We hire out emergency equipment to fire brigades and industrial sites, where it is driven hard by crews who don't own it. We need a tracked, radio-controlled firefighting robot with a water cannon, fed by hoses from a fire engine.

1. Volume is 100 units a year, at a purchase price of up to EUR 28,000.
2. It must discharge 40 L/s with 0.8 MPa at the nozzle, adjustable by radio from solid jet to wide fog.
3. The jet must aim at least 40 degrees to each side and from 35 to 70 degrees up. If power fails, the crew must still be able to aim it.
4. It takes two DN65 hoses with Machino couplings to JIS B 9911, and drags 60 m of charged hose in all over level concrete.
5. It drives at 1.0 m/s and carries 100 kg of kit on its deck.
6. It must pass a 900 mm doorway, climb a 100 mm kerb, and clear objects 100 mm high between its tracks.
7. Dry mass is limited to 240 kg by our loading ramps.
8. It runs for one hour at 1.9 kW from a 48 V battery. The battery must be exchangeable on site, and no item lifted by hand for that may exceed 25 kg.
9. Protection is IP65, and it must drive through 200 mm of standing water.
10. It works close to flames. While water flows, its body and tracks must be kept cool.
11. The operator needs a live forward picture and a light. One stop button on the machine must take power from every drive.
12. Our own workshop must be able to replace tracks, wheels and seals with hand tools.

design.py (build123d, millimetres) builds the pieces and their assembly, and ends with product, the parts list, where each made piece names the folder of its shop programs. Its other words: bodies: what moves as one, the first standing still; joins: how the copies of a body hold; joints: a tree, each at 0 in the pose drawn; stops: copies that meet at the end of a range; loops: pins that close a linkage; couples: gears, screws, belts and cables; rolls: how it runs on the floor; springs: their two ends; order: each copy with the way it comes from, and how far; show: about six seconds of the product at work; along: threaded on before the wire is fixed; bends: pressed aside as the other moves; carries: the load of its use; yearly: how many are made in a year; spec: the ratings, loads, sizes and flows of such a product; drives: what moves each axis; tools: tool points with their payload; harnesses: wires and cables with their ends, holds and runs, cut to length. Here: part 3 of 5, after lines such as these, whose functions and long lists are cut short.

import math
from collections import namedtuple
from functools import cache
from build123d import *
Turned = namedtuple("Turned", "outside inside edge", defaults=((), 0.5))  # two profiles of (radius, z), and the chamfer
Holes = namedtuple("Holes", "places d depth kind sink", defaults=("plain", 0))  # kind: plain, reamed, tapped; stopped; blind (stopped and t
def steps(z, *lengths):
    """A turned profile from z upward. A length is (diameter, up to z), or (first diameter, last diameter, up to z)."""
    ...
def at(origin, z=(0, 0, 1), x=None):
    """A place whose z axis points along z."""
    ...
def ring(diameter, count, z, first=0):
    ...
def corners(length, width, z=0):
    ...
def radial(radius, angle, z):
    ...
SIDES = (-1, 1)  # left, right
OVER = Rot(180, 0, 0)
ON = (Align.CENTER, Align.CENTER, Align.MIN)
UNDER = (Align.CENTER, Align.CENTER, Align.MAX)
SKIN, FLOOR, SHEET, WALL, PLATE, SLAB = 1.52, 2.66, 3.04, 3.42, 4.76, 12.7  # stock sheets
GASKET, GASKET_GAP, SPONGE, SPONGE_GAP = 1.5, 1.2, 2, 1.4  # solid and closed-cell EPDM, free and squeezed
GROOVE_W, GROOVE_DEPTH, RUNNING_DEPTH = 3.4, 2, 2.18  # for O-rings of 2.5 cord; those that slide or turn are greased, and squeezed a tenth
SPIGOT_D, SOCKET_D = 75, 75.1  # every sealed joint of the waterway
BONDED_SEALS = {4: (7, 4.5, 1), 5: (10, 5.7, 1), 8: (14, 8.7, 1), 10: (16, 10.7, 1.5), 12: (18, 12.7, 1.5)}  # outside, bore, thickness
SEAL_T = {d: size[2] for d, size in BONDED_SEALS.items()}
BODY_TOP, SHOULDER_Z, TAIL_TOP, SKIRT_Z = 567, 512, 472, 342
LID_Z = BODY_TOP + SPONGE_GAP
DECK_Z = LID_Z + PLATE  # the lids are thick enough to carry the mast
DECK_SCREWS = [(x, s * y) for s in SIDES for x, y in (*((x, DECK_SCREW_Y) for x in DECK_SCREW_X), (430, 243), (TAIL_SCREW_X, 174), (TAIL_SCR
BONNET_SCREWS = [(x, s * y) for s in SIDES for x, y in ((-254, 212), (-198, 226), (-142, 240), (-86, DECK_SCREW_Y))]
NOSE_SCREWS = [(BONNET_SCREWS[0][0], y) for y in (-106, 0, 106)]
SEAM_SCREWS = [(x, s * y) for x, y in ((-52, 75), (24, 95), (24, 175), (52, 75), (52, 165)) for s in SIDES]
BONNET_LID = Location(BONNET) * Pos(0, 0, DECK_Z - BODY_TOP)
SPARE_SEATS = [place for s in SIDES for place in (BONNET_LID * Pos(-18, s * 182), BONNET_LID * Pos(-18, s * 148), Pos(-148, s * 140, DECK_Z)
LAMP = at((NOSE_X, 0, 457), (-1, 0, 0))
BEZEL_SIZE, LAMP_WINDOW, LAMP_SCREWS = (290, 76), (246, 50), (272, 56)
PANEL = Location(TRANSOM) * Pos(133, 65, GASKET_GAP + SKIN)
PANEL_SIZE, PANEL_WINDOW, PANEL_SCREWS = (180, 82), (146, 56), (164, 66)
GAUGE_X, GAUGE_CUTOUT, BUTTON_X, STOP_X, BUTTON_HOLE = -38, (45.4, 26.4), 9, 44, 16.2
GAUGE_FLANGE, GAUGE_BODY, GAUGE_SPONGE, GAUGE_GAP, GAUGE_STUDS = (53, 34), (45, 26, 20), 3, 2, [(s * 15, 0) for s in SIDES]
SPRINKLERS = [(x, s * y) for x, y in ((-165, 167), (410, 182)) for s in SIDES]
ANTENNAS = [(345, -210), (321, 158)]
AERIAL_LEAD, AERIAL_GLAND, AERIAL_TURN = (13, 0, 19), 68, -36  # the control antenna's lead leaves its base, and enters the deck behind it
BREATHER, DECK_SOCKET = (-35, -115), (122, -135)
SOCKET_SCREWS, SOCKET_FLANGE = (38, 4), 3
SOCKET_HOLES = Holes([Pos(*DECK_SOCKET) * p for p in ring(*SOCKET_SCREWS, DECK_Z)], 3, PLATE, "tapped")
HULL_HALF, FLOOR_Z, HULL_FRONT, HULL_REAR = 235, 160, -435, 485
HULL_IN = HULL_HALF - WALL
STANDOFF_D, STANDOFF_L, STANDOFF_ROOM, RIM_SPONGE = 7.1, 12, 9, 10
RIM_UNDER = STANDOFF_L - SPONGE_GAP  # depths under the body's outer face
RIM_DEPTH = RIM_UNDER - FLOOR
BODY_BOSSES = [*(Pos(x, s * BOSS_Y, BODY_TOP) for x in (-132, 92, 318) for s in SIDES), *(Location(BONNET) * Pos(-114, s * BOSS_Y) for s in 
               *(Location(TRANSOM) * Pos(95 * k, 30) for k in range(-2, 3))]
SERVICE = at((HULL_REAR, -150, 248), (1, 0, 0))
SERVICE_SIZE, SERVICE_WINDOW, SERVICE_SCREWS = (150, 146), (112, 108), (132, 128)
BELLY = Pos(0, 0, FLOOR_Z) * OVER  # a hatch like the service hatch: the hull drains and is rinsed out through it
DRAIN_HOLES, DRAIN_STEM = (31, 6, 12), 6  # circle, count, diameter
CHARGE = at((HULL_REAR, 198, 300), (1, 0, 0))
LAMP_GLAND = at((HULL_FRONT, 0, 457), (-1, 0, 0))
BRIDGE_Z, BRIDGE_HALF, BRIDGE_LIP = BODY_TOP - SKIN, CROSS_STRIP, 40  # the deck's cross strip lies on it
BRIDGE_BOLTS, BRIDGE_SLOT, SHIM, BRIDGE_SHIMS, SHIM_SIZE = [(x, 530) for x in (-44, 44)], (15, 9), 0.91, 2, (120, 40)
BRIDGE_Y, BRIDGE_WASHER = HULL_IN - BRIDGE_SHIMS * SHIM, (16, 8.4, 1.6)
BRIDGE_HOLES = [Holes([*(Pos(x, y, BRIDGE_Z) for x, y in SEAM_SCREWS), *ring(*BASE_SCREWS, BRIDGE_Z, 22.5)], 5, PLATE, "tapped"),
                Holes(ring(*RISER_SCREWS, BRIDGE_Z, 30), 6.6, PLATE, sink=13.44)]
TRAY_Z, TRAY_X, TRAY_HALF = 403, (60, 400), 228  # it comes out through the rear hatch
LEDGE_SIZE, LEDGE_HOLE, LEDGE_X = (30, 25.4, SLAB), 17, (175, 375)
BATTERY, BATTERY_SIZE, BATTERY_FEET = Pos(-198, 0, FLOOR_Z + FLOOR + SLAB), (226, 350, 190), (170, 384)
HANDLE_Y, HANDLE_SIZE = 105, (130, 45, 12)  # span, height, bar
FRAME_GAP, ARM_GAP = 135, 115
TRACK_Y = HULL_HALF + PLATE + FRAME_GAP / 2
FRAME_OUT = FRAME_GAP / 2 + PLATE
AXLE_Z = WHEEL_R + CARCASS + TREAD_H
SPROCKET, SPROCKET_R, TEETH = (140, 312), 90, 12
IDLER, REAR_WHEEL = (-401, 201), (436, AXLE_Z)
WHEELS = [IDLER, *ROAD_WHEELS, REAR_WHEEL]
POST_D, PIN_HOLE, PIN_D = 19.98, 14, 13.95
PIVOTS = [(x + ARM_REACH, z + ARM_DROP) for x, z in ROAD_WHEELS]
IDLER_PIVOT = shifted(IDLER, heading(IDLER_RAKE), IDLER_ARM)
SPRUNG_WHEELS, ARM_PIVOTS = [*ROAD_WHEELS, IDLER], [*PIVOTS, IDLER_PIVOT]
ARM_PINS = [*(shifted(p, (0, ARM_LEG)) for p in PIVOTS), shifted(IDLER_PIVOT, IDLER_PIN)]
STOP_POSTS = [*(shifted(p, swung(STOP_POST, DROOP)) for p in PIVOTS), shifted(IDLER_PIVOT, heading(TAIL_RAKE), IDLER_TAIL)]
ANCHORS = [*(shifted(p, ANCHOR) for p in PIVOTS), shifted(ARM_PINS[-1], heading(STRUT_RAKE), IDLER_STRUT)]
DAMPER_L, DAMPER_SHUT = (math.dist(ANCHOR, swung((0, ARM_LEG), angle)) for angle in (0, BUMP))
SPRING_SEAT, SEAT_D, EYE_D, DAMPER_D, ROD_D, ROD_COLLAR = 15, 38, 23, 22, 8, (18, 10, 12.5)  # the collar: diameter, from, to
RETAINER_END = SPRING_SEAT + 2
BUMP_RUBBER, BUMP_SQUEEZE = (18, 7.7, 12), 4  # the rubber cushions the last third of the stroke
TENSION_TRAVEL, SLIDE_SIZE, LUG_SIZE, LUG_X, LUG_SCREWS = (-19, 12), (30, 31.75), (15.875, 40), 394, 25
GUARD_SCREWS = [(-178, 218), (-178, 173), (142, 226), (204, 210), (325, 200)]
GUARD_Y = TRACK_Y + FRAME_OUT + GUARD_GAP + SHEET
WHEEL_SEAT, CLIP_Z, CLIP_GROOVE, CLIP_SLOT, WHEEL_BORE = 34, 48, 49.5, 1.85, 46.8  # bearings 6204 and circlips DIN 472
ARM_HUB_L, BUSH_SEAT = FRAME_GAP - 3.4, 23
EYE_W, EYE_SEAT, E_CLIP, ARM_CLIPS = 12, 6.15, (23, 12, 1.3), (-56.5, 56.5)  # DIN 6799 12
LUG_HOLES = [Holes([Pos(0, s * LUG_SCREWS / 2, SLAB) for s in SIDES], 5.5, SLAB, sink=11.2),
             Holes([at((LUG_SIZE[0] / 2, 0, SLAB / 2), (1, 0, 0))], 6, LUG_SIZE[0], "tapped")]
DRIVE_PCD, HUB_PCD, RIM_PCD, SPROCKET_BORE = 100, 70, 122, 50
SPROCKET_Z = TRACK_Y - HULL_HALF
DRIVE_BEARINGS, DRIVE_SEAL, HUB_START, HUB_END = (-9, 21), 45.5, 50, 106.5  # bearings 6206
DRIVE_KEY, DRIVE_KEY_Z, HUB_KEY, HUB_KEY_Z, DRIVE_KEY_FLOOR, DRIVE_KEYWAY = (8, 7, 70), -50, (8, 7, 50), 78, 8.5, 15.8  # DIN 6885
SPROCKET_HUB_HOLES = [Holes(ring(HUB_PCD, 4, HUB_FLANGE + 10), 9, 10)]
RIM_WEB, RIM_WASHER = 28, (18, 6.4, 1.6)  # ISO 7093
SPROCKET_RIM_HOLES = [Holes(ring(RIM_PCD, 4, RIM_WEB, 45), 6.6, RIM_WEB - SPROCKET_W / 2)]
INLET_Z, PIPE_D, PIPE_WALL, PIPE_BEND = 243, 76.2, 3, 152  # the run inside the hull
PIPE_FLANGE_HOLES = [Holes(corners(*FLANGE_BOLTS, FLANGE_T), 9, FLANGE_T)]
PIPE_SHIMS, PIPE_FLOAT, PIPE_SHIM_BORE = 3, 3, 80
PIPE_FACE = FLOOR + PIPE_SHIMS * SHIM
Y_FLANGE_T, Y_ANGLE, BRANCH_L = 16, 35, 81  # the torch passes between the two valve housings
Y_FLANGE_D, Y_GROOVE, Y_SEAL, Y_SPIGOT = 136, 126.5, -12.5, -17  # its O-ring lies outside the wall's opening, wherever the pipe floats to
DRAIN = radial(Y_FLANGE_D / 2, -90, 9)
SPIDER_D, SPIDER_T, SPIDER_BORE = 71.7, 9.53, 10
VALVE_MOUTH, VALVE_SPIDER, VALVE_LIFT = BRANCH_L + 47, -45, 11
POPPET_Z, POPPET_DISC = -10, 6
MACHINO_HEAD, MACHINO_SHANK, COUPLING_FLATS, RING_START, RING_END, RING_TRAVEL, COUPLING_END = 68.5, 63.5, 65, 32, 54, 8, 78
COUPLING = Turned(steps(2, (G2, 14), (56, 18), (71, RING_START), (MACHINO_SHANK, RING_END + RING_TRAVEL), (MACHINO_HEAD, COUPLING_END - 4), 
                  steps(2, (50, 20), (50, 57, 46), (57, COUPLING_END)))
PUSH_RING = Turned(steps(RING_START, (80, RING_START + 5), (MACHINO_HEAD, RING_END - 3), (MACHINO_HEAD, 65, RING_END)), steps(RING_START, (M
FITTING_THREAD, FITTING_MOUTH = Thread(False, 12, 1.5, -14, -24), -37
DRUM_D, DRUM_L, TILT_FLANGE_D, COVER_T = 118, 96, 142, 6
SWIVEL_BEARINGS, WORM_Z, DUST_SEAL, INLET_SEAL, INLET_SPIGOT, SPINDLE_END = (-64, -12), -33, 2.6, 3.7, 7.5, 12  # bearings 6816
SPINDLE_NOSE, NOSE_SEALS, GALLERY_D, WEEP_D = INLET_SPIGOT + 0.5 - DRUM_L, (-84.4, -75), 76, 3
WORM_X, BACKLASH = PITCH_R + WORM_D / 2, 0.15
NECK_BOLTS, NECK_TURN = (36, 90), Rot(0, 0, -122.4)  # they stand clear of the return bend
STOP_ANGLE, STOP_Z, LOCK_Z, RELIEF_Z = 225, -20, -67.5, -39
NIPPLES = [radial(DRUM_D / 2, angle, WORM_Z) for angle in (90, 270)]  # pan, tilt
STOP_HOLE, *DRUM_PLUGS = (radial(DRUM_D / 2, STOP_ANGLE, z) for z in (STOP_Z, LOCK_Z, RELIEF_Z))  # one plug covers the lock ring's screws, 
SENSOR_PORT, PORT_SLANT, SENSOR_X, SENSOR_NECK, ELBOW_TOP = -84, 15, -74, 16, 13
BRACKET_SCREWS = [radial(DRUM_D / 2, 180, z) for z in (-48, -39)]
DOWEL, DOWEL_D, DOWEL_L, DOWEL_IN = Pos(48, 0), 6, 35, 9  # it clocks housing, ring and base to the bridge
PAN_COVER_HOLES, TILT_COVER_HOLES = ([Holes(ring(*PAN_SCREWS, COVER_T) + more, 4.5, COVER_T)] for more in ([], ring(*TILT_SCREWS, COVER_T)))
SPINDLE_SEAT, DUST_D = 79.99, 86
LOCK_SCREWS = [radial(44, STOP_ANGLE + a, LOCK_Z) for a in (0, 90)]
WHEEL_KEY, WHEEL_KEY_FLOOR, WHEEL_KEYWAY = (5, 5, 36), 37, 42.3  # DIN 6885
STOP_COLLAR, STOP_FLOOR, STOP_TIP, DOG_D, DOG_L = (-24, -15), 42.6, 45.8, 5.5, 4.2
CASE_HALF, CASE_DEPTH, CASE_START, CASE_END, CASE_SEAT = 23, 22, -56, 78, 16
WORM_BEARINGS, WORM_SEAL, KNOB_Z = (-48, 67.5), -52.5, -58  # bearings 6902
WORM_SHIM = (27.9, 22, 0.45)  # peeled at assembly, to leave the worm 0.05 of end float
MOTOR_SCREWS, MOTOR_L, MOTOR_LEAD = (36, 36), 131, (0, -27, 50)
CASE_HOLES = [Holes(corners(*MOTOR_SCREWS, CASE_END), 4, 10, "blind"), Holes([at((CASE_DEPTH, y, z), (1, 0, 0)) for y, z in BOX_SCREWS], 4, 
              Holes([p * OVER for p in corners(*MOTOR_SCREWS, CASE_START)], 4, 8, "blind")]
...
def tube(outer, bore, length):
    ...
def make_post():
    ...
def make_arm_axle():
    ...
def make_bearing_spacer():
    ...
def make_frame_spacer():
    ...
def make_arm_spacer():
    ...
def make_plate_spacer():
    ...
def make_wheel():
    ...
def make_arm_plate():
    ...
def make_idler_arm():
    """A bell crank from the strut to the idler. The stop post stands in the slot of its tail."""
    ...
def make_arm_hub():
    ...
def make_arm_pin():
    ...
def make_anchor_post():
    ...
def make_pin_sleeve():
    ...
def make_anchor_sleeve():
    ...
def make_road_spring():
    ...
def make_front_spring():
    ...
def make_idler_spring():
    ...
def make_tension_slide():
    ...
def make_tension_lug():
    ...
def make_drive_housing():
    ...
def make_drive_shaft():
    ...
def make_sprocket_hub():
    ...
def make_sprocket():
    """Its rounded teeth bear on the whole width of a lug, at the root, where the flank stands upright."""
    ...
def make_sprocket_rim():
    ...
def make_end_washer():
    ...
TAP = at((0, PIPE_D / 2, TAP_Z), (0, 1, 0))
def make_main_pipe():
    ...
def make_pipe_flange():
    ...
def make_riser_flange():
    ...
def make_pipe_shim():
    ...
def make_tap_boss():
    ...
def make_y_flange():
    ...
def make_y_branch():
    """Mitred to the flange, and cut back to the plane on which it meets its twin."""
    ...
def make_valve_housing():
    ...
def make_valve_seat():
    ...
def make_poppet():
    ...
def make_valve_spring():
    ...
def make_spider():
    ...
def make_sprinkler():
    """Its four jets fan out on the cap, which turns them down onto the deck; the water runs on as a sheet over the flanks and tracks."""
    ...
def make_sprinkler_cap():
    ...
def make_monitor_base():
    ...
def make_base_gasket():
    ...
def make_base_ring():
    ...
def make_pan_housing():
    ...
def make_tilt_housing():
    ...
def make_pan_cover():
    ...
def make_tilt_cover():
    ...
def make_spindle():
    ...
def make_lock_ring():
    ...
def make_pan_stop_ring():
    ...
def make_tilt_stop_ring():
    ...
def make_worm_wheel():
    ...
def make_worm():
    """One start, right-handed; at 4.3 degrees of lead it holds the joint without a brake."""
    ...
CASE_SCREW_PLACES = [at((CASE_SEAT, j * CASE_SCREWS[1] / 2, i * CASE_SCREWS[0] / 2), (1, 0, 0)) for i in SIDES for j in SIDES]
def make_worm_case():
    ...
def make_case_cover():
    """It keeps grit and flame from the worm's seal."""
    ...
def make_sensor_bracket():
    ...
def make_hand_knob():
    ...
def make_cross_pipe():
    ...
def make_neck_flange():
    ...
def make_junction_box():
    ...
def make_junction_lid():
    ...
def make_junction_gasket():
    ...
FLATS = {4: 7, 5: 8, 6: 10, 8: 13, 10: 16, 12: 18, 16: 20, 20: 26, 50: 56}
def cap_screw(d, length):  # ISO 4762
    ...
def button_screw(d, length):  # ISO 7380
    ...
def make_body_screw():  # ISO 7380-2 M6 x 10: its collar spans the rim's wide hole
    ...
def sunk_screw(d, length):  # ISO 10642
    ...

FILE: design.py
@cache
def set_screw(d, length):  # ISO 4026
    with BuildPart() as screw:
        revolve(half_section(Turned(steps(-length, (d, 0)))), Axis.Z)
        hexagon(d / 2, -0.4 * d, 0, Mode.SUBTRACT)
    return screw.part


@cache
def dog_screw(length):  # ISO 4028 M8
    with BuildPart() as screw:
        revolve(half_section(Turned(steps(-length, (DOG_D, DOG_L - length), (8, 0)), edge=0.3)), Axis.Z)
        hexagon(4, -3.2, 0, Mode.SUBTRACT)
    return screw.part


@cache
def hex_bolt(d, length):  # ISO 4017
    with BuildPart() as bolt:
        revolve(half_section(Turned(steps(-length, (d, 1)))), Axis.Z)
        hexagon(FLATS[d], 0, 0.64 * d)
    return bolt.part


@cache
def nut(d, height):
    with BuildPart() as part:
        hexagon(FLATS[d], 0, height)
        rod(d, 0, height, mode=Mode.SUBTRACT)
    return part.part


@cache
def lock_nut(d):  # ISO 7040
    flats, height = {4: (3.2, 5), 5: (4.7, 6.2), 6: (5.2, 7), 8: (6.8, 9.2), 10: (8.4, 11.4)}[d]
    with BuildPart() as part:
        hexagon(FLATS[d], 0, flats)
        rod(0.87 * FLATS[d], flats, height)
        rod(d, 0, height, mode=Mode.SUBTRACT)
    return part.part


@cache
def clinch_nut(d):
    body, shank = {4: (7.9, 5.4), 5: (8.7, 6.4)}[d]
    with BuildPart() as part:
        extrude(annulus(body, d), 2)
        extrude(annulus(shank, d), -0.9)
    return part.part


@cache
def o_ring(bore, cord):
    with BuildPart() as part:
        Torus((bore + cord) / 2, cord / 2)
    return part.part


BEARINGS = {6204: (20, 28.6, 47, 14), 6206: (30, 40.2, 62, 16), 6816: (80, 88.4, 100, 10), 6902: (15, 19.2, 28, 7)}  # bore, inner ring, outside, width


def ball_row(d, width, play=0):
    """The face between a bearing's two rings; its balls are drawn as a rib of the inner ring."""
    return steps(0, (d + 2 * play, 0.3 * width - play), (d + 0.3 * width + 2 * play, 0.7 * width + play), (d + 2 * play, width))


def inner_ring(bore, middle, _, width):
    return turned(Turned(ball_row(middle, width), steps(0, (bore, width)), 0.3))


def outer_ring(_, middle, outside, width):
    return turned(Turned(steps(0, (outside, width)), ball_row(middle, width, 0.1), 0.3))


@cache
def parallel_key(size):
    with BuildPart() as key:
        extrude(key_outline(size, 0, 0), size[1])
    return key.part


def running_o_ring(d):
    """An O-ring of 2.5 cord, stretched onto the floor of its groove in a shaft of this diameter."""
    return o_ring(d - 2 * RUNNING_DEPTH, 2.5)


def make_worm_shim():
    return tube(*WORM_SHIM)


def make_baffle_shim():
    return tube(*BAFFLE_SHIM)


def make_base_pin():  # ISO 8750
    return turned(Turned(steps(-DOWEL_L, (DOWEL_D, 0)), steps(-DOWEL_L, (3.6, 0))))


def make_hull_nut():
    """Its head, which sinks into the sheet, is left undrawn."""
    return tube(STANDOFF_D, 5, STANDOFF_L)


def make_drain_valve():
    """Its umbrella lies on the outside of the cover's holes: water from inside lifts it, and water from outside shuts it."""
    return turned(Turned(steps(-FLOOR - 6, (4, DRAIN_STEM + 1.4, -FLOOR), (DRAIN_STEM, 0), (50, 0.8), (50, 12, 3.5)), edge=0.2))


def make_rim_washer():
    return tube(*RIM_WASHER)


def make_bridge_washer():  # ISO 7089
    return tube(*BRIDGE_WASHER)


@cache
def bonded_seal(d):
    """Its steel ring and rubber lip are drawn as one."""
    return tube(*BONDED_SEALS[d])


@cache
def make_e_clip():
    with BuildPart() as clip:
        extrude(annulus(*E_CLIP[:2]), E_CLIP[2])
        block((0, 12), both(5.1), (0, E_CLIP[2]), Mode.SUBTRACT)
    return clip.part


def make_circlip():  # DIN 472 47 x 1.75
    with BuildPart() as clip:
        with BuildSketch():
            Circle(CLIP_GROOVE / 2)
            with Locations((0, -0.9)):
                Circle(21.2, mode=Mode.SUBTRACT)
            with Locations((-6.2, -20.4), (6.2, -20.4)):
                Circle(3)
                Circle(1.25, mode=Mode.SUBTRACT)
            Rectangle(7.3, CLIP_GROOVE, align=(Align.CENTER, Align.MAX), mode=Mode.SUBTRACT)
        extrude(amount=1.75)
    return clip.part


def make_arm_bush():
    return turned(Turned(steps(-15, (23.04, 0), (30, 1.5)), steps(-15, (20.06, 1.5)), 0.2))


def make_shaft_seal():
    with BuildPart() as seal:
        revolve(outline([(15, 0.3), (16.5, 0), (23.55, 0), (23.55, 7), (21.3, 7), (21.3, 2), (17.2, 2), (17.5, 6.5), (15, 5), (16.4, 2)], plane=Plane.XZ), Axis.Z)
    return seal.part


EYE = at((0, 0, 0), (0, 1, 0))


def make_damper_body():
    with BuildPart() as body:
        rod(EYE_D, *both(EYE_W / 2), EYE)
        rod(11, 8, SPRING_SEAT - 3)
        rod(SEAT_D, SPRING_SEAT - 3, SPRING_SEAT)
        rod(DAMPER_D, SPRING_SEAT, DAMPER_SHUT - RETAINER_END - BUMP_RUBBER[2] + BUMP_SQUEEZE)
        rod(PIN_HOLE, *both(EYE_W), EYE, Mode.SUBTRACT)
        rod(ROD_D + 0.1, SPRING_SEAT + 5, DAMPER_L, mode=Mode.SUBTRACT)
    return body.part


def make_damper_rod():
    with BuildPart() as part:
        with Locations(EYE):
            Sphere(EYE_D / 2)
        rod(2 * EYE_D, *both(EYE_W / 2), EYE, Mode.INTERSECT)
        rod(11, 8, ROD_COLLAR[1])
        rod(*ROD_COLLAR)
        block(both(ROD_D / 2), both(ROD_D / 2), (ROD_COLLAR[2], RETAINER_END))  # spanner flats, which the retainer's slot takes
        rod(ROD_D, ROD_COLLAR[2], 68)
        rod(PIN_HOLE, *both(EYE_W), EYE, Mode.SUBTRACT)
    return part.part


def make_spring_retainer():
    """The rod's collar sits in its recess, and its spigot centres the spring."""
    collar, low, high = ROD_COLLAR
    slot = ROD_D + 0.4
    with BuildPart() as retainer:
        revolve(half_section(Turned(steps(low + 1, (SEAT_D, SPRING_SEAT), (EYE_D + 0.5, RETAINER_END)), steps(low + 1, (collar + 0.2, high), (ROD_D - 1, RETAINER_END)), 0.3)), Axis.Z)
        block((-slot / 2, SEAT_D), both(slot / 2), (0, RETAINER_END), Mode.SUBTRACT)
    return retainer.part


def make_bump_rubber():
    return tube(*BUMP_RUBBER)


GEARBOX_HALF, GEARBOX_L, MOTOR_END = 58, 112, 285
MOTOR_AXIS = at((0, 0, -WALL - GEARBOX_L / 2 - 1), (1, 0, 0))
MOTOR_LEADS = [(x, 0, -WALL - GEARBOX_L / 2 - 62) for x in (250, 272)]


def make_drive_gearbox():
    with BuildPart() as case:
        extrude(panel((2 * GEARBOX_HALF, 2 * GEARBOX_HALF), 12, Pos(0, 0, -WALL)), -GEARBOX_L)
        rod(90, GEARBOX_HALF - 12, 75, MOTOR_AXIS)
        rod(72, DRIVE_BEARINGS[0], 0, mode=Mode.SUBTRACT)
        rod(50, -11, 0, mode=Mode.SUBTRACT)
        rod(40.1, -100, 0, mode=Mode.SUBTRACT)
        drill(Holes(ring(DRIVE_PCD, 4, -WALL, 45), 8, 20))
    return case.part


def make_drive_motor():
    with BuildPart() as motor:
        extrude(panel((108, 108), 22, MOTOR_AXIS * Pos(0, 0, 75)), 155)
    return motor.part


def make_drive_brake():
    with BuildPart() as brake:
        rod(102, 230, MOTOR_END, MOTOR_AXIS)
        for lead in MOTOR_LEADS:
            rod(16, 0, 14, Pos(lead))
    return brake.part


def make_drive_output():
    with BuildPart() as quill:
        extrude(annulus(40, 25, Plane.XY.offset(-11)), -88.9)
        block((0, DRIVE_KEYWAY), both(DRIVE_KEY[0] / 2), (-100, 0), Mode.SUBTRACT)
    return quill.part


def make_pipe_bend():
    """From the origin along z, turning toward x."""
    with BuildPart() as bend:
        revolve(annulus(ELBOW_D, ELBOW_D - 2 * ELBOW_WALL), Axis((ELBOW_R, 0, 0), (0, 1, 0)), 90)
    return bend.part


@cache
def make_gear_motor():
    with BuildPart() as motor:
        revolve(half_section(Turned(steps(-3, (27.95, 0), (41, 40), (40, 41), (42, MOTOR_L)), edge=1)), Axis.Z)
        extrude(panel((2 * CASE_DEPTH, 2 * CASE_DEPTH), 4, screws=MOTOR_SCREWS, d=4.5), 5)
        rod(9, -8, 0, at(MOTOR_LEAD, (0, -1, 0)))
        rod(22, -3, -2, mode=Mode.SUBTRACT)
        rod(8.1, -3, 10, mode=Mode.SUBTRACT)
    return motor.part


@cache
def make_gear_motor_shaft():
    with BuildPart() as shaft:
        rod(8, -16, 9.9)
        block((0, 5.2), both(1.48), (-14, -4))
    return shaft.part


ACTUATOR_LEAD, ACTUATOR_EARS, ACTUATOR_SEAM = (ACTUATOR_X - 8, 0, 191), (45, 4), 205


def make_actuator():
    axis = Pos(ACTUATOR_X, 0, 0)
    with BuildPart() as case:
        with Locations(axis):
            add(turned(Turned(steps(196, (42, ACTUATOR_SEAM), (40, ACTUATOR_SEAM + 1), (42, 222), (30, 228), (36, 292), (36, 22, 299)), edge=2)))
        block((ACTUATOR_PAD, ACTUATOR_PAD + 6), both(13), (ACTUATOR_FOOT[0] + 0.2, ACTUATOR_FOOT[1] - 0.2))
        block((ACTUATOR_PAD + 4, ACTUATOR_X - 10), both(15), (193, 220))
        rod(8, 0, 7, Pos(ACTUATOR_LEAD))
        for ear in ring(*ACTUATOR_EARS, 0, 45):  # four screws hold the rear cap
            rod(8, 198, 220, axis * ear)
            rod(5.5, 195, 198, axis * ear)
        rod(10.1, 240, 300, axis, Mode.SUBTRACT)
        for place in ACTUATOR_SCREWS:
            rod(4.5, 0, 6, place, Mode.SUBTRACT)
    return case.part


def make_actuator_rod():
    return turned(Turned(steps(245, (10, LUG_Z))), [Holes([Pos(0, 0, LUG_Z)], 5, 13)])


def make_grease_nipple():
    with BuildPart() as nipple:
        revolve(half_section(Turned(steps(-5.5, (6, 3), (4.5, 6), (4.5, 6.5, 7.5), (6.5, 4, 10)))), Axis.Z)
        hexagon(7, 0, 3)
    return nipple.part


@cache
def gland(d, bore, height, thread=6):
    with BuildPart() as part:
        revolve(half_section(Turned(steps(-thread, (d, 5), (d + 3, height - 4), (d + 3, d - 1, height)))), Axis.Z)
        hexagon(d + 3, 0, 3.5)
        hexagon(d + 3.2, 6, height - 6)
        rod(bore, -thread, height, mode=Mode.SUBTRACT)
    return part.part


def make_aerial_gland():
    return turned(Turned(steps(-12, (12, 0), (32, 2), (32, 14, 4)), steps(-12, (2.5, 4)), 0.2))


def make_sensor_elbow():
    reach, stem = -SENSOR_X - DRUM_D / 2 + 8, at((0, 0, 0), (1, 0, 0))
    with BuildPart() as elbow:
        block(both(9), both(9), (-7, ELBOW_TOP))
        rod(8, 0, reach, stem)
        rod(12, 2, ELBOW_TOP, mode=Mode.SUBTRACT)
        rod(5, -2, 2, mode=Mode.SUBTRACT)
        rod(3, 0, reach, stem, Mode.SUBTRACT)
    return elbow.part


SENSOR_L = 50


def make_pressure_sensor():
    with BuildPart() as sensor:
        revolve(half_section(Turned(steps(-9, (12, 0), (SENSOR_NECK, 16), (20, 40), (20, 9, 44), (9, SENSOR_L)))), Axis.Z)
        hexagon(19, 9, 16)
    return sensor.part


def make_breather():
    return turned(Turned(steps(-12, (12, 0), (20, 3), (30, 9)), edge=1))


PORT_L = 32
DISTRIBUTOR_PORTS = [radial(PORT_L, angle, z) for angle in (180, 90) for z in (18, 38)]  # forward, and down


def make_distributor():
    with BuildPart() as part:
        rod(20, -11, 0)
        hexagon(24, 0, 7)
        rod(22, 7, 50)
        for d, mode in ((14, Mode.ADD), (6, Mode.SUBTRACT)):
            for port in DISTRIBUTOR_PORTS:
                rod(d, 3 - PORT_L, 0, port, mode)
        rod(12, -11, 44, mode=Mode.SUBTRACT)
    return part.part


def make_hose_fitting():
    _, d, _, start, end = FITTING_THREAD
    with BuildPart() as fitting:
        hexagon(17, end - 2, start)
        rod(14, FITTING_MOUTH, end - 2)
        rod(d, end, start, mode=Mode.SUBTRACT)
        rod(6, FITTING_MOUTH, end, mode=Mode.SUBTRACT)
    return fitting.part


def make_inlet_coupling():
    with BuildPart() as coupling:
        revolve(half_section(COUPLING), Axis.Z)
        for s in SIDES:
            block(both(20), (s * COUPLING_FLATS / 2, s * COUPLING_FLATS), (0, RING_START), Mode.SUBTRACT)
    return coupling.part


def make_push_ring():
    return turned(PUSH_RING)


def make_drain_cock():
    with BuildPart() as cock:
        rod(8, -9, 13)
        hexagon(12, 1, 6)
        block(both(7), both(1.5), (11, 17))
    return cock.part


def make_lamp():
    with BuildPart() as lamp:
        extrude(panel((284, 68), 4, Pos(0, 0, -SKIN)), -12)
        extrude(panel((250, 58), 6, Pos(0, 0, -SKIN)), -45)
        drill(Holes(corners(*LAMP_SCREWS, -SKIN), 4, 10))
    return lamp.part


def make_lamp_lens():
    with BuildPart() as lens:
        extrude(panel((LAMP_WINDOW[0] - 2, LAMP_WINDOW[1] - 2), 4, Pos(0, 0, -SKIN)), SKIN + 2)
        with Locations((0, 0, 2)), GridLocations(20, 22, 12, 2):
            Cone(5, 9, 1.2, align=UNDER, mode=Mode.SUBTRACT)
    return lens.part


def make_camera():
    return turned(Turned(steps(-40, (46, -14), (50, 0), (62, 5)), steps(-40, (0, 1), (48, 5)), 1))


def make_camera_lens():
    return turned(Turned(steps(1, (47, 2.5), (26, 22, 5)), steps(1, (0, 3.5), (12, 16, 5))))


def whip(base, tip, coils):
    """A whip antenna on an M12 stud. coils: (z, diameter, turns, pitch) of each loading coil."""
    with BuildPart() as antenna:
        revolve(half_section(Turned(steps(-12, (12, 0), *base, (3, tip - 10), (5, tip)))), Axis.Z)
        for z, d, turns, pitch in coils:
            for k in range(turns):
                turn = Pos(0, 0, z + k * pitch) * Rot(12, 0, 0)
                extrude(annulus(d, d - 5, Plane(turn)), 1.25, both=True)
                extrude(panel((d - 2, 1.6), 0.3, turn), 0.8, both=True)
    return antenna.part


def make_video_antenna():
    return whip([(76, 4), (20, 16, 72), (11, 8, 132)], 574, [(242, 12, 5, 10)])


def make_control_antenna():
    return whip([(62, 8), (34, 13, 32), (9, 62), (3, 270), (7, 302)], 600, [(179, 28, 2, 9), (378, 9, 4, 5)])


def make_deck_socket():
    return turned(Turned(steps(-16, (20, 0), (46, SOCKET_FLANGE), (20, 10))), [Holes(ring(*SOCKET_SCREWS, SOCKET_FLANGE), 3.4, SOCKET_FLANGE)])


PLUG_EXIT = (26, 0, 30)


def make_deck_plug():
    with BuildPart() as plug:
        extrude(annulus(24, 20, Plane.XY.offset(3)), 7)
        rod(24, 10, 16)
        with BuildLine() as path:
            FilletPolyline((0, 0, 15), (0, 0, PLUG_EXIT[2]), PLUG_EXIT, radius=12)
        with BuildSketch(Plane.XY.offset(15)):
            Circle(9.5)
        sweep(path=path.wire())
    return plug.part


def make_charge_socket():
    return turned(Turned(steps(-18, (20, 0), (40, 4), (30, 8), (34, 22)), edge=1))


def shroud(kind, place):
    """The socket for a plug of this kind."""
    width, height, depth = PLUGS[kind]
    extrude(annulus(6.35, 4.2, Plane(place)) if kind == "SMA" else panel((width + 2.2, height + 2.2), 0.1, place, (width + 0.2, height + 0.2)), depth)
    if kind == "SB175":  # a wall between two flat contacts
        extrude(panel((2, height + 1), 0.1, place), depth)
        for x in both(13):
            extrude(panel((13, 5), 0.5, place * Pos(x, 0)), depth - 4)
    for x in {"XT60": both(3.6), "XT90": both(5.5)}.get(kind, ()):
        rod(3.5, 0, depth - 1, place * Pos(x, 0))


def make_gauge():
    with BuildPart() as gauge:
        extrude(panel(GAUGE_FLANGE, 1.5, Pos(0, 0, GAUGE_GAP)), 3)
        extrude(panel(GAUGE_BODY, 0.5, Pos(0, 0, GAUGE_GAP)), -GAUGE_GAP - GAUGE_BODY[2])
        extrude(panel((38, 19), 1, Pos(0, 0, GAUGE_GAP + 2)), 1, mode=Mode.SUBTRACT)
        shroud("JST XH 2", GAUGE_SOCKET)
        for place in GAUGE_STUDS:
            rod(4, 0, 10, GAUGE_SOCKET * Pos(*place))
    return gauge.part


def make_power_button():
    return turned(Turned(steps(-BUTTON_DEPTH, (16, 0), (19, 17, 2), (12, 4))))


def make_stop_button():
    return turned(Turned(steps(-STOP_DEPTH, (16, 0), (20, 5), (13, 9))))


def make_stop_knob():
    return turned(Turned(steps(9, (26, 16), (26, 17, 21)), edge=1))


def cased_unit(unit):
    """An electric unit with two feet."""
    (length, width, height), (dx, dy) = unit.size, unit.screws
    with BuildPart() as case:
        extrude(panel(unit.size, 4), height)
        extrude(panel((dx + 12, width - 2) if dx else (min(length - 10, 60), dy + 12), 3), FOOT_T)
        pierce(Plane.XY, [(s * dx / 2, s * dy / 2) for s in SIDES], 4.5)
        for x, y in unit.studs:
            rod(5, height, height + 10, Pos(x, y))
        if not unit.studs:
            with Locations((0, 0, height)), GridLocations(0, 8, 1, int(width / 8) - 1):  # cooling ribs
                Box(length - 40, 4, 8, mode=Mode.SUBTRACT)
        for kind, place in unit.sockets.items():
            shroud(kind, place)
        if unit.phases:  # screw terminals
            extrude(panel(PHASE_BLOCK, 1, unit.phases), PHASE_BLOCK[2])
            for k in (-1, 0, 1):
                rod(6.5, 1, PHASE_BLOCK[2], unit.phases * Pos(k * PHASE_PITCH, 0), Mode.SUBTRACT)
    return case.part


def make_terminal_strip():
    with BuildPart() as strip:
        Box(*STRIP_SIZE, align=ON)
        pierce(Plane.XY, [(s * STRIP_SCREWS / 2, 0) for s in SIDES], 3.4, STRIP_SIZE[2])
        with Locations(at((0, STRIP_SIZE[1] / 2, 9), (0, 1, 0))), GridLocations(STRIP_PITCH, 4, 14, 3):
            Box(2, 2, 6, mode=Mode.SUBTRACT)
    return strip.part


def make_tie_mount():
    with BuildPart() as mount:
        extrude(panel((20, 20), 2), 1.5)
        block(both(6), both(4), (0, MOUNT_H))
        block(both(2.6), both(4), (1.5, 3.5), Mode.SUBTRACT)
    return mount.part


def make_battery():
    """With the monitor panned aside, it lifts out through the front hatch by its two handles."""
    span, height, bar = HANDLE_SIZE
    with BuildPart() as pack:
        extrude(panel(BATTERY_SIZE, 8), BATTERY_SIZE[2])
        extrude(panel((200, BATTERY_FEET[1] + 24), 5, screws=BATTERY_FEET, d=9), FOOT_T)
        for y in both(HANDLE_Y):
            with BuildLine() as path:
                FilletPolyline(*[(s * span / 2, y, BATTERY_SIZE[2] + z) for s, z in ((-1, 0), (-1, height), (1, height), (1, 0))], radius=bar)
            with BuildSketch(Plane((-span / 2, y, BATTERY_SIZE[2]))):
                Circle(bar / 2)
            sweep(path=path.wire())
        shroud("SB175", MAIN_SOCKET)
        shroud("XT60", BATTERY_SOCKET)
    return pack.part


def make_standoff():
    with BuildPart() as standoff:
        hexagon(5.5, 0, BOARD_LIFT)
        rod(3, -6, 0)
        rod(3, 3, BOARD_LIFT, mode=Mode.SUBTRACT)
    return standoff.part


TIE_Y, TIE_BUNDLE, MOTOR_CABLE, THIN_CABLE = (130, 183), 9, 5.5, 3.4


def make_cable_tie():
    r, small = PIPE_D / 2, TIE_BUNDLE / 2
    angle = math.degrees(math.acos((r - small) / (r + small)))
    with BuildPart() as tie:
        for lift, mode in ((1.3, Mode.ADD), (0, Mode.SUBTRACT)):
            with BuildSketch():
                with BuildLine():
                    a, b = CenterArc((0, 0), r + lift, angle, 360 - 2 * angle), CenterArc((r + small, 0), small + lift, -angle, 2 * angle)
                    Line(a @ 1, b @ 0)
                    Line(b @ 1, a @ 0)
                make_face()
            extrude(amount=2.4, both=True, mode=mode)
    return tie.part


# ======== Places


def in_track(s, point=(0, 0)):
    """On the middle plane of a track, with x to the rear and y up."""
    return at((point[0], s * TRACK_Y, point[1]), (0, -1, 0))


def beside(points, distance, ways=SIDES):
    """For both tracks, places at this distance inboard (-1) and outboard (1) of the middle plane, looking away from it."""
    return [at((x, s * (TRACK_Y + k * distance), z), (0, s * k, 0)) for s in SIDES for x, z in points for k in ways]


def on_pins(points, grooves):
    return [in_track(s, p) * Pos(0, 0, z - E_CLIP[2] / 2) * Rot(0, 0, -90) for s in SIDES for p in points for z in grooves]


def on_deck(points, z=DECK_Z):
    return [Pos(x, y, z) for x, y in points]


def on_tray(unit):
    return Pos(unit.x, unit.y, TRAY_Z)


def up(z):
    return Pos(0, 0, z)


def copies(piece, places):
    return [place * piece for place in places]


def each(places, *inner):
    return [p * q for p in places for q in inner]


DRIVES = [at((SPROCKET[0], s * HULL_HALF, SPROCKET[1]), (0, s, 0)) for s in SIDES]
RIMS, RIM_SEATS = each(DRIVES, up(SPROCKET_Z) * OVER, up(SPROCKET_Z)), SPROCKET_RIM_HOLES[0].places
BRIDGE_SEATS = [at((x, s * HULL_HALF, z), (0, s, 0)) for s in SIDES for x, z in BRIDGE_BOLTS]
BRIDGE_NUTS = each(BRIDGE_SEATS, up(BRIDGE_Y - PLATE - HULL_HALF) * OVER)
HOUSING_SEATS = each(DRIVES, *ring(DRIVE_PCD, 4, 10, 45))
POST_SEATS, ANCHOR_SEATS = (beside(posts, FRAME_OUT + WALL, [-1]) for posts in ([*STOP_POSTS, IDLER_PIVOT], ANCHORS))
SPRINKLER_HEADS = on_deck(SPRINKLERS, DECK_Z + SEAL_T[12])
CAMERA_GLAND = MAST * up(-PLATE) * OVER
STRUTS = [(Vector(a[0], s * TRACK_Y, a[1]), Vector(b[0] - a[0], 0, b[1] - a[1])) for s in SIDES for a, b in zip(ANCHORS, ARM_PINS)]
DAMPERS = [at(anchor, reach, (reach.Z, 0, -reach.X)) for anchor, reach in STRUTS]
DAMPER_RODS = [place * up(reach.length) * OVER for place, (_, reach) in zip(DAMPERS, STRUTS)]
TENSION_SCREW_L = 50
TENSIONERS = [at((REAR_WHEEL[0] - SLIDE_SIZE[0] / 2, p.position.Y, AXLE_Z), (-1, 0, 0)) * Rot(0, 0, 30) for p in beside([REAR_WHEEL], FRAME_OUT + SLAB / 2)]
PIPE_ENDS = [INLET * up(-PIPE_FACE) * OVER, up(BRIDGE_Z - PLATE) * OVER]
BRANCHES = [INLET * up(Y_FLANGE_T) * Rot(0, 0, 90 - 90 * s) * Rot(0, Y_ANGLE, 0) for s in SIDES]
VALVES = [p * up(VALVE_MOUTH) for p in BRANCHES]
PAN = up(PAN_Z)
TILT = at((TILT_X, TILT_Y, TILT_Z), (0, -1, 0)) * Rot(0, 0, 90 + MOTOR_SLANT)
SWIVELS = [PAN, TILT]
WORMS = [p * at((WORM_X, 0, WORM_Z), (0, s, 0)) for p, s in ((PAN, 1), (TILT, -1))]
GEAR_MOTORS = [WORMS[0] * up(CASE_END) * ACROSS, WORMS[1] * up(CASE_END)]
NECK = TILT * NECK_TURN * up(-DRUM_L) * OVER
NOZZLE = Pos(TILT_X, 0, TILT_Z) * Rot(0, ELEVATION - 90, 0)
AIM = NOZZLE.z_axis.direction
BENDS = [at((0, 0, PAN_Z + SPINDLE_END), (0, 0, 1), (0, 1, 0)), at((0, LOOP_Y, CROSS_Z), (0, 1, 0), (TILT_X, 0, -LOOP_DROP)),
         at((TILT_X, LOOP_Y, TILT_Z), (0, 1, 0), (-TILT_X, 0, LOOP_DROP)), at((TILT_X, ELBOW_R, TILT_Z), (0, -1, 0), AIM)]
BOX = at((WORM_X + CASE_DEPTH, BOX_SHIFT, PAN_Z + WORM_Z), (1, 0, 0))
BOX_LID = BOX * up(BOX_SIZE[2] + GASKET_GAP)
TIES = [at((0, y, CROSS_Z), (0, 1, 0)) for y in TIE_Y]
HOSE_TIES = [at((280 + 15 * s, 0, INLET_Z), (1, 0, 0)) * Rot(0, 0, 90 - 30 * s) for s in SIDES]
DECK_PLUG = Pos(*DECK_SOCKET, DECK_Z) * Rot(0, 0, -80)
HOOD = MAST * up(MAST_TOP)
DISTRIBUTOR = TAP * up(30)

GAUGE = PANEL * Pos(GAUGE_X, 0)
HATCHES = [SERVICE, BELLY]
BELLY_COVER = BELLY * up(SPONGE_GAP + FLOOR)
CONTROL_ANTENNA = Pos(*ANTENNAS[1], DECK_Z) * Rot(0, 0, AERIAL_TURN)
AERIAL_ENTRY = CONTROL_ANTENNA * Pos(AERIAL_GLAND, 0)
SENSOR = PAN * Pos(SENSOR_X, 0, SENSOR_PORT + ELBOW_TOP)
STANDOFF_SEATS = [*on_deck(DECK_SCREWS), *each([BONNET_LID], *on_deck(BONNET_SCREWS + NOSE_SCREWS, 0))]
TERMINALS = [on_tray(u) * Pos(x, y, u.size[2] + (LINK_T if (u, k) in sum(LINKED, ()) else LUG_T)) for u in UNITS for k, (x, y) in enumerate(u.studs)]


if __name__ == "__main__":
    assembly = Compound(children=[
        Location() * make_hull_floor(),  # Hull floor-1
        Pos(0, WALL / 2 - HULL_HALF) * make_hull_side(),  # Hull side left-1
        Pos(0, HULL_HALF - WALL / 2) * make_hull_side(),  # Hull side right-1
        Location() * make_hull_rim(),  # Hull rim-1
        *copies(make_battery_rail(), [BATTERY * Pos(0, s * BATTERY_FEET[1] / 2, -SLAB) for s in SIDES]),  # Battery rail
        *copies(make_tray_ledge(), [Pos(x, s * (HULL_IN - LEDGE_SIZE[0] / 2), TRAY_Z - SHEET - SLAB) * Rot(0, 0, -90 * s) for s in SIDES for x in LEDGE_X]),  # Tray ledge
        *copies(make_hull_nut(), each(STANDOFF_SEATS, up(-PLATE - STANDOFF_L))),  # Hull nut
        *copies(clinch_nut(5), each(each(HATCHES, *corners(*SERVICE_SCREWS, -FLOOR)), OVER)),  # Service nut
        Location() * make_bridge(),  # Bridge-1
        *copies(bonded_seal(8), BRIDGE_SEATS),  # Bridge seal
        *copies(hex_bolt(8, 25), each(BRIDGE_SEATS, up(SEAL_T[8]))),  # Bridge bolt
        *copies(make_bridge_shim(), [at((0, s * (BRIDGE_Y + k * SHIM), BRIDGE_BOLTS[0][1]), (0, s, 0), (-s, 0, 0)) for s in SIDES for k in range(BRIDGE_SHIMS)]),  # Bridge shim
        *copies(make_bridge_washer(), BRIDGE_NUTS),  # Bridge washer
        *copies(lock_nut(8), each(BRIDGE_NUTS, up(BRIDGE_WASHER[2]))),  # Bridge nut
        *copies(make_service_gasket(), HATCHES),  # Service gasket
        SERVICE * up(SPONGE_GAP) * make_service_cover(),  # Service cover-1
        *copies(button_screw(5, 8), each([SERVICE], *corners(*SERVICE_SCREWS, SPONGE_GAP + SKIN))),  # Service screw
        BELLY * up(SPONGE_GAP) * make_belly_cover(),  # Belly cover-1
        *copies(button_screw(5, 10), each([BELLY_COVER], *corners(*SERVICE_SCREWS))),  # Belly screw
        BELLY_COVER * make_drain_valve(),  # Drain valve-1
        CHARGE * make_charge_socket(),  # Charge socket-1
        LAMP_GLAND * gland(12, 5, 20, 10),  # Lamp gland-1
        *copies(nut(12, 6), [LAMP_GLAND * up(-FLOOR) * OVER, MAST]),  # Gland nut

        Location() * make_bonnet(),  # Bonnet-1
        Location() * make_body_top(),  # Body top-1
        Location() * make_body_side_left(),  # Body side left-1
        Location() * make_body_side_right(),  # Body side right-1
        *copies(make_body_boss(), each(BODY_BOSSES, up(-RIM_DEPTH))),  # Body boss
        *copies(make_rim_washer(), each(BODY_BOSSES, up(-RIM_UNDER) * OVER)),  # Body washer
        *copies(make_body_screw(), each(BODY_BOSSES, up(-RIM_UNDER - RIM_WASHER[2]) * OVER)),  # Body screw
        Location() * make_rim_gasket(),  # Rim gasket-1
        Location() * make_deck_gasket(),  # Deck gasket-1
        Location() * make_bonnet_gasket(),  # Bonnet gasket-1
        Location() * make_front_lid(),  # Front lid-1
        Location() * make_rear_lid(),  # Rear lid-1
        *copies(button_screw(5, 12), on_deck(DECK_SCREWS)),  # Deck screw
        *copies(button_screw(5, 12), each([BONNET_LID], *on_deck(BONNET_SCREWS, 0))),  # Bonnet screw
        *copies(sunk_screw(5, 12), each([BONNET_LID], *on_deck(NOSE_SCREWS, 0))),  # Nose screw
        *copies(sunk_screw(5, 16), on_deck(SEAM_SCREWS)),  # Seam screw
        *copies(button_screw(5, 8), SPARE_SEATS),  # Blanking screw
        *copies(clinch_nut(5), each(SPARE_SEATS, up(-PLATE) * OVER)),  # Spare nut
        LAMP * make_lamp_bezel(),  # Lamp bezel-1
        LAMP * make_lamp(),  # Lamp-1
        LAMP * make_lamp_lens(),  # Lamp lens-1
        *copies(button_screw(4, 12), each([LAMP], *corners(*LAMP_SCREWS, SHEET))),  # Lamp screw
        PANEL * up(-SKIN - GASKET_GAP) * make_panel_gasket(),  # Panel gasket-1
        PANEL * make_switch_panel(),  # Switch panel-1
        *copies(button_screw(4, 8), each([PANEL], *corners(*PANEL_SCREWS))),  # Panel screw
        *copies(clinch_nut(4), each(each([PANEL], *corners(*PANEL_SCREWS, -GASKET_GAP - 2 * SKIN)), OVER)),  # Panel nut
        GAUGE * make_gauge(),  # Battery gauge-1
        GAUGE * make_gauge_gasket(),  # Gauge gasket-1
        GAUGE * make_gauge_bracket(),  # Gauge bracket-1
        *copies(lock_nut(4), each([GAUGE * GAUGE_SOCKET], *on_deck(GAUGE_STUDS, SKIN))),  # Gauge nut
        PANEL * Pos(BUTTON_X, 0) * make_power_button(),  # Power button-1
        PANEL * Pos(STOP_X, 0) * make_stop_button(),  # Stop button-1
        PANEL * Pos(STOP_X, 0) * make_stop_knob(),  # Stop knob-1
        *copies(nut(16, 3), [PANEL * Pos(x, 0, -SKIN) * OVER for x in (BUTTON_X, STOP_X)]),  # Button nut
        Pos(*BREATHER, DECK_Z) * make_breather(),  # Breather-1
        *copies(bonded_seal(12), on_deck(SPRINKLERS)),  # Sprinkler seal
        *copies(make_sprinkler(), SPRINKLER_HEADS),  # Sprinkler
        *copies(make_sprinkler_cap(), SPRINKLER_HEADS),  # Sprinkler cap
        *copies(make_hose_fitting(), SPRINKLER_HEADS),  # Hose fitting
        CAMERA_GLAND * gland(12, 4, 20, 12),  # Camera gland-1
        Pos(*ANTENNAS[0], DECK_Z) * make_video_antenna(),  # Video antenna-1
        CONTROL_ANTENNA * make_control_antenna(),  # Control antenna-1
        AERIAL_ENTRY * make_aerial_gland(),  # Aerial gland-1
        *copies(nut(12, 6), each([*on_deck([BREATHER, *SPRINKLERS, *ANTENNAS]), AERIAL_ENTRY], up(-PLATE) * OVER)),  # Lid nut
        Pos(*DECK_SOCKET, DECK_Z) * make_deck_socket(),  # Deck socket-1
        *copies(cap_screw(3, 8), each(SOCKET_HOLES.places, up(SOCKET_FLANGE))),  # Socket screw
        *copies(nut(20, 4), [CHARGE * up(-FLOOR) * OVER, Pos(*DECK_SOCKET, LID_Z) * OVER]),  # Socket nut
        DECK_PLUG * make_deck_plug(),  # Deck plug-1

        *copies(make_track(), [in_track(s) for s in SIDES]),  # Track
        *copies(make_track_frame(), [in_track(s) * up(s * (FRAME_GAP + PLATE) / 2) for s in SIDES]),  # Inner frame
        *copies(make_track_frame(), [in_track(s) * up(-s * (FRAME_GAP + PLATE) / 2) for s in SIDES]),  # Outer frame
        *copies(make_post(), [in_track(s, p) for s in SIDES for p in STOP_POSTS]),  # Stop post
        *copies(make_post(), [in_track(s, p) for s in SIDES for p in ARM_PIVOTS]),  # Pivot post
        *copies(make_post(), [in_track(s, REAR_WHEEL) for s in SIDES]),  # Idler axle
        *copies(bonded_seal(10), POST_SEATS),  # Hull seal
        *copies(hex_bolt(10, 30), each(POST_SEATS, up(SEAL_T[10]))),  # Hull bolt
        *copies(hex_bolt(10, 25), beside(PIVOTS, FRAME_OUT, [-1])),  # Inner frame bolt
        *copies(hex_bolt(10, 25), beside([*ARM_PIVOTS, *STOP_POSTS], FRAME_OUT, [1])),  # Outer frame bolt
        *copies(make_wheel(), [in_track(s, p) for s in SIDES for p in WHEELS[:-1]]),  # Wheel
        *copies(make_wheel(), [in_track(s, REAR_WHEEL) for s in SIDES]),  # Rear wheel
        *copies(outer_ring(*BEARINGS[6204]), beside(WHEELS, WHEEL_SEAT)),  # Wheel bearing outer
        *copies(inner_ring(*BEARINGS[6204]), beside(WHEELS, WHEEL_SEAT)),  # Wheel bearing inner
        *copies(make_circlip(), beside(WHEELS, CLIP_Z)),  # Wheel circlip
        *copies(make_bearing_spacer(), beside(WHEELS, -WHEEL_SEAT, [1])),  # Bearing spacer
        *copies(make_frame_spacer(), beside([REAR_WHEEL], CLIP_Z)),  # Frame spacer
        *copies(make_arm_spacer(), beside(SPRUNG_WHEELS, CLIP_Z)),  # Arm spacer
        *copies(make_arm_axle(), [in_track(s, p) for s in SIDES for p in SPRUNG_WHEELS]),  # Arm axle
        *copies(hex_bolt(10, 25), beside(SPRUNG_WHEELS, ARM_GAP / 2 + PLATE)),  # Axle bolt
        *copies(make_arm_plate(), [in_track(s, p) * up(-s * k * (ARM_GAP + PLATE) / 2) for s in SIDES for p in PIVOTS for k in SIDES]),  # Arm plate
        *copies(make_arm_hub(), [in_track(s, p) for s in SIDES for p in PIVOTS]),  # Arm hub
        *copies(make_idler_arm(), [in_track(s, IDLER_PIVOT) * up(-s * k * (ARM_GAP + PLATE) / 2) for s in SIDES for k in SIDES]),  # Idler arm
        *copies(make_arm_hub(), [in_track(s, IDLER_PIVOT) for s in SIDES]),  # Idler hub
        *copies(make_arm_bush(), beside(ARM_PIVOTS, ARM_HUB_L / 2)),  # Arm bush
        *copies(make_arm_pin(), [in_track(s, p) for s in SIDES for p in ARM_PINS]),  # Arm pin
        *copies(make_e_clip(), on_pins(ARM_PINS, ARM_CLIPS)),  # Pin clip
        *copies(make_pin_sleeve(), beside(ARM_PINS, 0)),  # Pin sleeve
        *copies(make_anchor_post(), [in_track(s, p) for s in SIDES for p in ANCHORS]),  # Anchor post
        *copies(make_anchor_sleeve(), beside(ANCHORS, 0)),  # Anchor sleeve
        *copies(bonded_seal(8), ANCHOR_SEATS),  # Anchor seal
        *copies(hex_bolt(8, 20), each(ANCHOR_SEATS, up(SEAL_T[8]))),  # Inner anchor bolt
        *copies(hex_bolt(8, 16), beside(ANCHORS, FRAME_OUT, [1])),  # Outer anchor bolt
        *copies(make_damper_body(), DAMPERS),  # Damper body
        *copies(make_damper_rod(), DAMPER_RODS),  # Damper rod
        *copies(make_spring_retainer(), DAMPER_RODS),  # Spring retainer
        *copies(make_bump_rubber(), each(DAMPER_RODS, up(RETAINER_END))),  # Bump rubber
        *copies(make_front_spring(), each(DAMPERS[::4], up(SPRING_SEAT))),  # Front spring
        *copies(make_road_spring(), each([p for k, p in enumerate(DAMPERS) if k % 4 in (1, 2)], up(SPRING_SEAT))),  # Road spring
        *copies(make_idler_spring(), each(DAMPERS[3::4], up(SPRING_SEAT))),  # Idler spring
        *copies(make_tension_slide(), beside([REAR_WHEEL], FRAME_OUT)),  # Tension slide
        *copies(sunk_screw(10, 35), beside([REAR_WHEEL], FRAME_OUT + SLAB)),  # Slide screw
        *copies(make_tension_lug(), beside([(LUG_X, AXLE_Z)], FRAME_OUT)),  # Tension lug
        *copies(sunk_screw(5, 18), each(beside([(LUG_X, AXLE_Z)], FRAME_OUT), *LUG_HOLES[0].places)),  # Lug screw
        *copies(hex_bolt(6, TENSION_SCREW_L), each(TENSIONERS, up(TENSION_SCREW_L))),  # Tension screw
        Location() * make_side_plate_left(),  # Side plate left-1
        Location() * make_side_plate_right(),  # Side plate right-1
        *copies(make_plate_spacer(), beside(GUARD_SCREWS, FRAME_OUT, [1])),  # Plate spacer
        *copies(button_screw(5, 16), beside(GUARD_SCREWS, GUARD_Y - TRACK_Y, [1])),  # Plate screw

        *copies(make_drive_gearbox(), DRIVES),  # Drive gearbox
        *copies(make_drive_motor(), DRIVES),  # Drive motor
        *copies(make_drive_brake(), DRIVES),  # Drive brake
        *copies(make_drive_output(), DRIVES),  # Drive output
        *copies(make_drive_housing(), DRIVES),  # Drive housing
        *copies(o_ring(114, 2.5), each(DRIVES, up(GROOVE_DEPTH / 2))),  # Flange O-ring
        *copies(bonded_seal(8), HOUSING_SEATS),  # Housing seal
        *copies(cap_screw(8, 30), each(HOUSING_SEATS, up(SEAL_T[8]))),  # Housing screw
        *copies(make_shaft_seal(), each(DRIVES, up(DRIVE_SEAL) * OVER)),  # Shaft seal
        *copies(outer_ring(*BEARINGS[6206]), each(DRIVES, *map(up, DRIVE_BEARINGS))),  # Drive bearing outer
        *copies(inner_ring(*BEARINGS[6206]), each(DRIVES, *map(up, DRIVE_BEARINGS))),  # Drive bearing inner
        *copies(make_drive_shaft(), DRIVES),  # Drive shaft
        *copies(parallel_key(DRIVE_KEY), each(DRIVES, Pos(DRIVE_KEY_FLOOR, 0, DRIVE_KEY_Z))),  # Drive key
        *copies(parallel_key(HUB_KEY), each(DRIVES, Pos(DRIVE_KEY_FLOOR, 0, HUB_KEY_Z))),  # Hub key
        *copies(make_sprocket_hub(), DRIVES),  # Sprocket hub
        *copies(make_sprocket(), each(DRIVES, up(SPROCKET_Z))),  # Sprocket
        *copies(cap_screw(8, 30), each(DRIVES, *SPROCKET_HUB_HOLES[0].places)),  # Hub screw
        *copies(make_sprocket_rim(), RIMS),  # Sprocket rim
        *copies(make_rim_washer(), each(RIMS, *RIM_SEATS)),  # Rim washer
        *copies(cap_screw(6, 70), each(each(RIMS[1::2], *RIM_SEATS), up(RIM_WASHER[2]))),  # Rim screw
        *copies(lock_nut(6), each(each(RIMS[::2], *RIM_SEATS), up(RIM_WASHER[2]))),  # Rim nut
        *copies(make_end_washer(), each(DRIVES, up(HUB_END))),  # End washer
        *copies(hex_bolt(10, 25), each(DRIVES, up(HUB_END + PLATE))),  # Shaft bolt

        Location() * make_main_pipe(),  # Main pipe-1
        PIPE_ENDS[0] * make_pipe_flange(),  # Pipe flange-1
        PIPE_ENDS[1] * make_riser_flange(),  # Riser flange-1
        *copies(make_pipe_shim(), [INLET * up(k * SHIM - PIPE_FACE) for k in range(PIPE_SHIMS)]),  # Pipe shim
        *copies(cap_screw(8, 35), each(PIPE_ENDS[:1], *PIPE_FLANGE_HOLES[0].places)),  # Inlet screw
        *copies(sunk_screw(6, 16), BRIDGE_HOLES[1].places),  # Riser screw
        TAP * make_tap_boss(),  # Tap boss-1
        DISTRIBUTOR * make_distributor(),  # Distributor-1
        INLET * make_y_flange(),  # Y flange-1
        INLET * up(GROOVE_DEPTH / 2) * o_ring(124, 2.5),  # Wall O-ring-1
        INLET * DRAIN * make_drain_cock(),  # Drain cock-1
        *copies(make_y_branch(), BRANCHES),  # Y branch
        *copies(make_valve_housing(), VALVES),  # Valve housing
        *copies(make_spider(), [*each(VALVES, up(VALVE_SPIDER)), NOZZLE * up(NOZZLE_SPIDER)]),  # Spider
        *copies(make_valve_spring(), each(VALVES, up(VALVE_SPIDER + SPIDER_T))),  # Valve spring
        *copies(make_poppet(), each(VALVES, up(POPPET_Z))),  # Poppet
        *copies(make_valve_seat(), VALVES),  # Valve seat
        *copies(o_ring(52, 2.5), each(VALVES, up(GROOVE_DEPTH / 2))),  # Coupling O-ring
        *copies(make_inlet_coupling(), VALVES),  # Inlet coupling
        *copies(make_push_ring(), VALVES),  # Push ring
        *copies(o_ring(71, 2.5), [INLET * up(Y_SEAL), *each(VALVES, up(-4.5))]),  # Inlet O-ring

        Location() * make_monitor_base(),  # Monitor base-1
        up(BODY_TOP) * make_base_gasket(),  # Base gasket-1
        *copies(bonded_seal(5), MONITOR_BASE_HOLES[0].places),  # Monitor seal
        *copies(cap_screw(5, 20), each(MONITOR_BASE_HOLES[0].places, up(SEAL_T[5]))),  # Monitor screw
        *copies(cap_screw(8, 25), FOOT_SEATS),  # Foot screw
        up(BASE_TOP) * make_base_ring(),  # Base ring-1
        PAN * DOWEL * up(DOWEL_IN - DRUM_L) * make_base_pin(),  # Base pin-1
        *copies(o_ring(71, 2.5), [up(BASE_SEAL), *each(SWIVELS, up(INLET_SEAL - DRUM_L))]),  # Spigot O-ring
        PAN * make_pan_housing(),  # Pan housing-1
        TILT * make_tilt_housing(),  # Tilt housing-1
        PAN * make_pan_cover(),  # Pan cover-1
        TILT * make_tilt_cover(),  # Tilt cover-1
        *copies(cap_screw(4, 12), each([PAN], *PAN_COVER_HOLES[0].places)),  # Pan cover screw
        *copies(cap_screw(4, 12), each([TILT], *TILT_COVER_HOLES[0].places)),  # Tilt cover screw
        *copies(make_grease_nipple(), [p * q for p, q in zip(SWIVELS, NIPPLES)]),  # Grease nipple
        SENSOR * up(-ELBOW_TOP) * make_sensor_elbow(),  # Sensor elbow-1
        PAN * make_sensor_bracket(),  # Sensor bracket-1
        *copies(button_screw(4, 8), each(each([PAN], *BRACKET_SCREWS), up(SKIN))),  # Bracket screw
        SENSOR * ACROSS * make_pressure_sensor(),  # Pressure sensor-1
        *copies(set_screw(5, 8), each(each(SWIVELS, *DRUM_PLUGS), up(1))),  # Drum plug
        *copies(dog_screw(16), each(SWIVELS, radial(STOP_TIP + 16, STOP_ANGLE, STOP_Z))),  # Stop screw
        PAN * make_pan_stop_ring(),  # Pan stop ring-1
        TILT * make_tilt_stop_ring(),  # Tilt stop ring-1
        *copies(make_spindle(), SWIVELS),  # Spindle
        *copies(running_o_ring(SPIGOT_D), each(SWIVELS, *map(up, NOSE_SEALS))),  # Spindle O-ring
        *copies(running_o_ring(DUST_D), each(SWIVELS, up(DUST_SEAL))),  # Cover O-ring
        *copies(outer_ring(*BEARINGS[6816]), each(SWIVELS, *map(up, SWIVEL_BEARINGS))),  # Swivel bearing outer
        *copies(inner_ring(*BEARINGS[6816]), each(SWIVELS, *map(up, SWIVEL_BEARINGS))),  # Swivel bearing inner
        *copies(make_worm_wheel(), SWIVELS),  # Worm wheel
        *copies(parallel_key(WHEEL_KEY), each(SWIVELS, Pos(WHEEL_KEY_FLOOR, 0, WORM_Z))),  # Wheel key
        *copies(make_lock_ring(), SWIVELS),  # Lock ring
        *copies(set_screw(4, 5), each(SWIVELS, *LOCK_SCREWS)),  # Lock screw
        *copies(make_worm_case(), WORMS),  # Worm case
        *copies(cap_screw(4, 25), each(WORMS, *CASE_SCREW_PLACES)),  # Case screw
        *copies(make_case_cover(), each(WORMS, up(CASE_START) * OVER)),  # Case cover
        *copies(button_screw(4, 8), each(each(WORMS, *CASE_HOLES[2].places), up(SKIN))),  # Case cover screw
        *copies(make_worm(), WORMS),  # Worm
        *copies(o_ring(12.5, 1.5), each(WORMS, up(WORM_SEAL))),  # Worm O-ring
        *copies(outer_ring(*BEARINGS[6902]), each(WORMS, *map(up, WORM_BEARINGS))),  # Worm bearing outer
        *copies(inner_ring(*BEARINGS[6902]), each(WORMS, *map(up, WORM_BEARINGS))),  # Worm bearing inner
        *copies(make_worm_shim(), each(WORMS, up(WORM_BEARINGS[1] + BEARINGS[6902][3]))),  # Worm shim
        *copies(make_hand_knob(), each(WORMS, up(KNOB_Z) * OVER)),  # Hand knob
        *copies(set_screw(4, 6), each(WORMS, radial(KNOB_FLAT + 6, 0, KNOB_Z - 4.5))),  # Knob screw
        GEAR_MOTORS[0] * make_gear_motor(),  # Pan motor-1
        WORMS[0] * up(CASE_END) * make_gear_motor_shaft(),  # Pan motor shaft-1
        GEAR_MOTORS[1] * make_gear_motor(),  # Tilt motor-1
        WORMS[1] * up(CASE_END) * make_gear_motor_shaft(),  # Tilt motor shaft-1
        *copies(cap_screw(4, 12), each(WORMS, *corners(*MOTOR_SCREWS, CASE_END + 5))),  # Motor screw
        *copies(make_pipe_bend(), BENDS),  # Pipe bend
        at((0, ELBOW_R, CROSS_Z), (0, 1, 0)) * make_cross_pipe(),  # Cross pipe-1
        *copies(make_cable_tie(), TIES + HOSE_TIES),  # Cable tie
        NECK * make_neck_flange(),  # Neck flange-1
        *copies(cap_screw(8, 25), each([NECK], *NECK_FLANGE_HOLES[0].places)),  # Neck screw
        BOX * make_junction_box(),  # Junction box-1

        *copies(bonded_seal(4), each([BOX], *BOX_HOLES[1].places)),  # Box seal
        *copies(cap_screw(4, 12), each(each([BOX], *BOX_HOLES[1].places), up(SEAL_T[4]))),  # Box screw
        BOX * up(BOX_SIZE[2]) * make_junction_gasket(),  # Junction gasket-1
        BOX_LID * make_junction_lid(),  # Junction lid-1
        *copies(button_screw(4, 12), each([BOX_LID], *corners(*BOX_LID_SCREWS, SHEET))),  # Box lid screw
        BOX * BOX_GLANDS[0] * gland(16, TIE_BUNDLE, 18),  # Twin gland-1
        BOX * BOX_GLANDS[1] * gland(16, MOTOR_CABLE, 18),  # Box gland-1
        BOX * SENSOR_GLAND * gland(12, THIN_CABLE, 16),  # Sensor gland-1
        BOX * CONDUIT_GLAND * gland(20, 14, 36),  # Conduit gland-1
        BOX * STRIP * make_terminal_strip(),  # Terminal strip-1
        *copies(cap_screw(3, 20), each(each([BOX], *BOX_HOLES[2].places), up(STRIP_SIZE[2]))),  # Strip screw
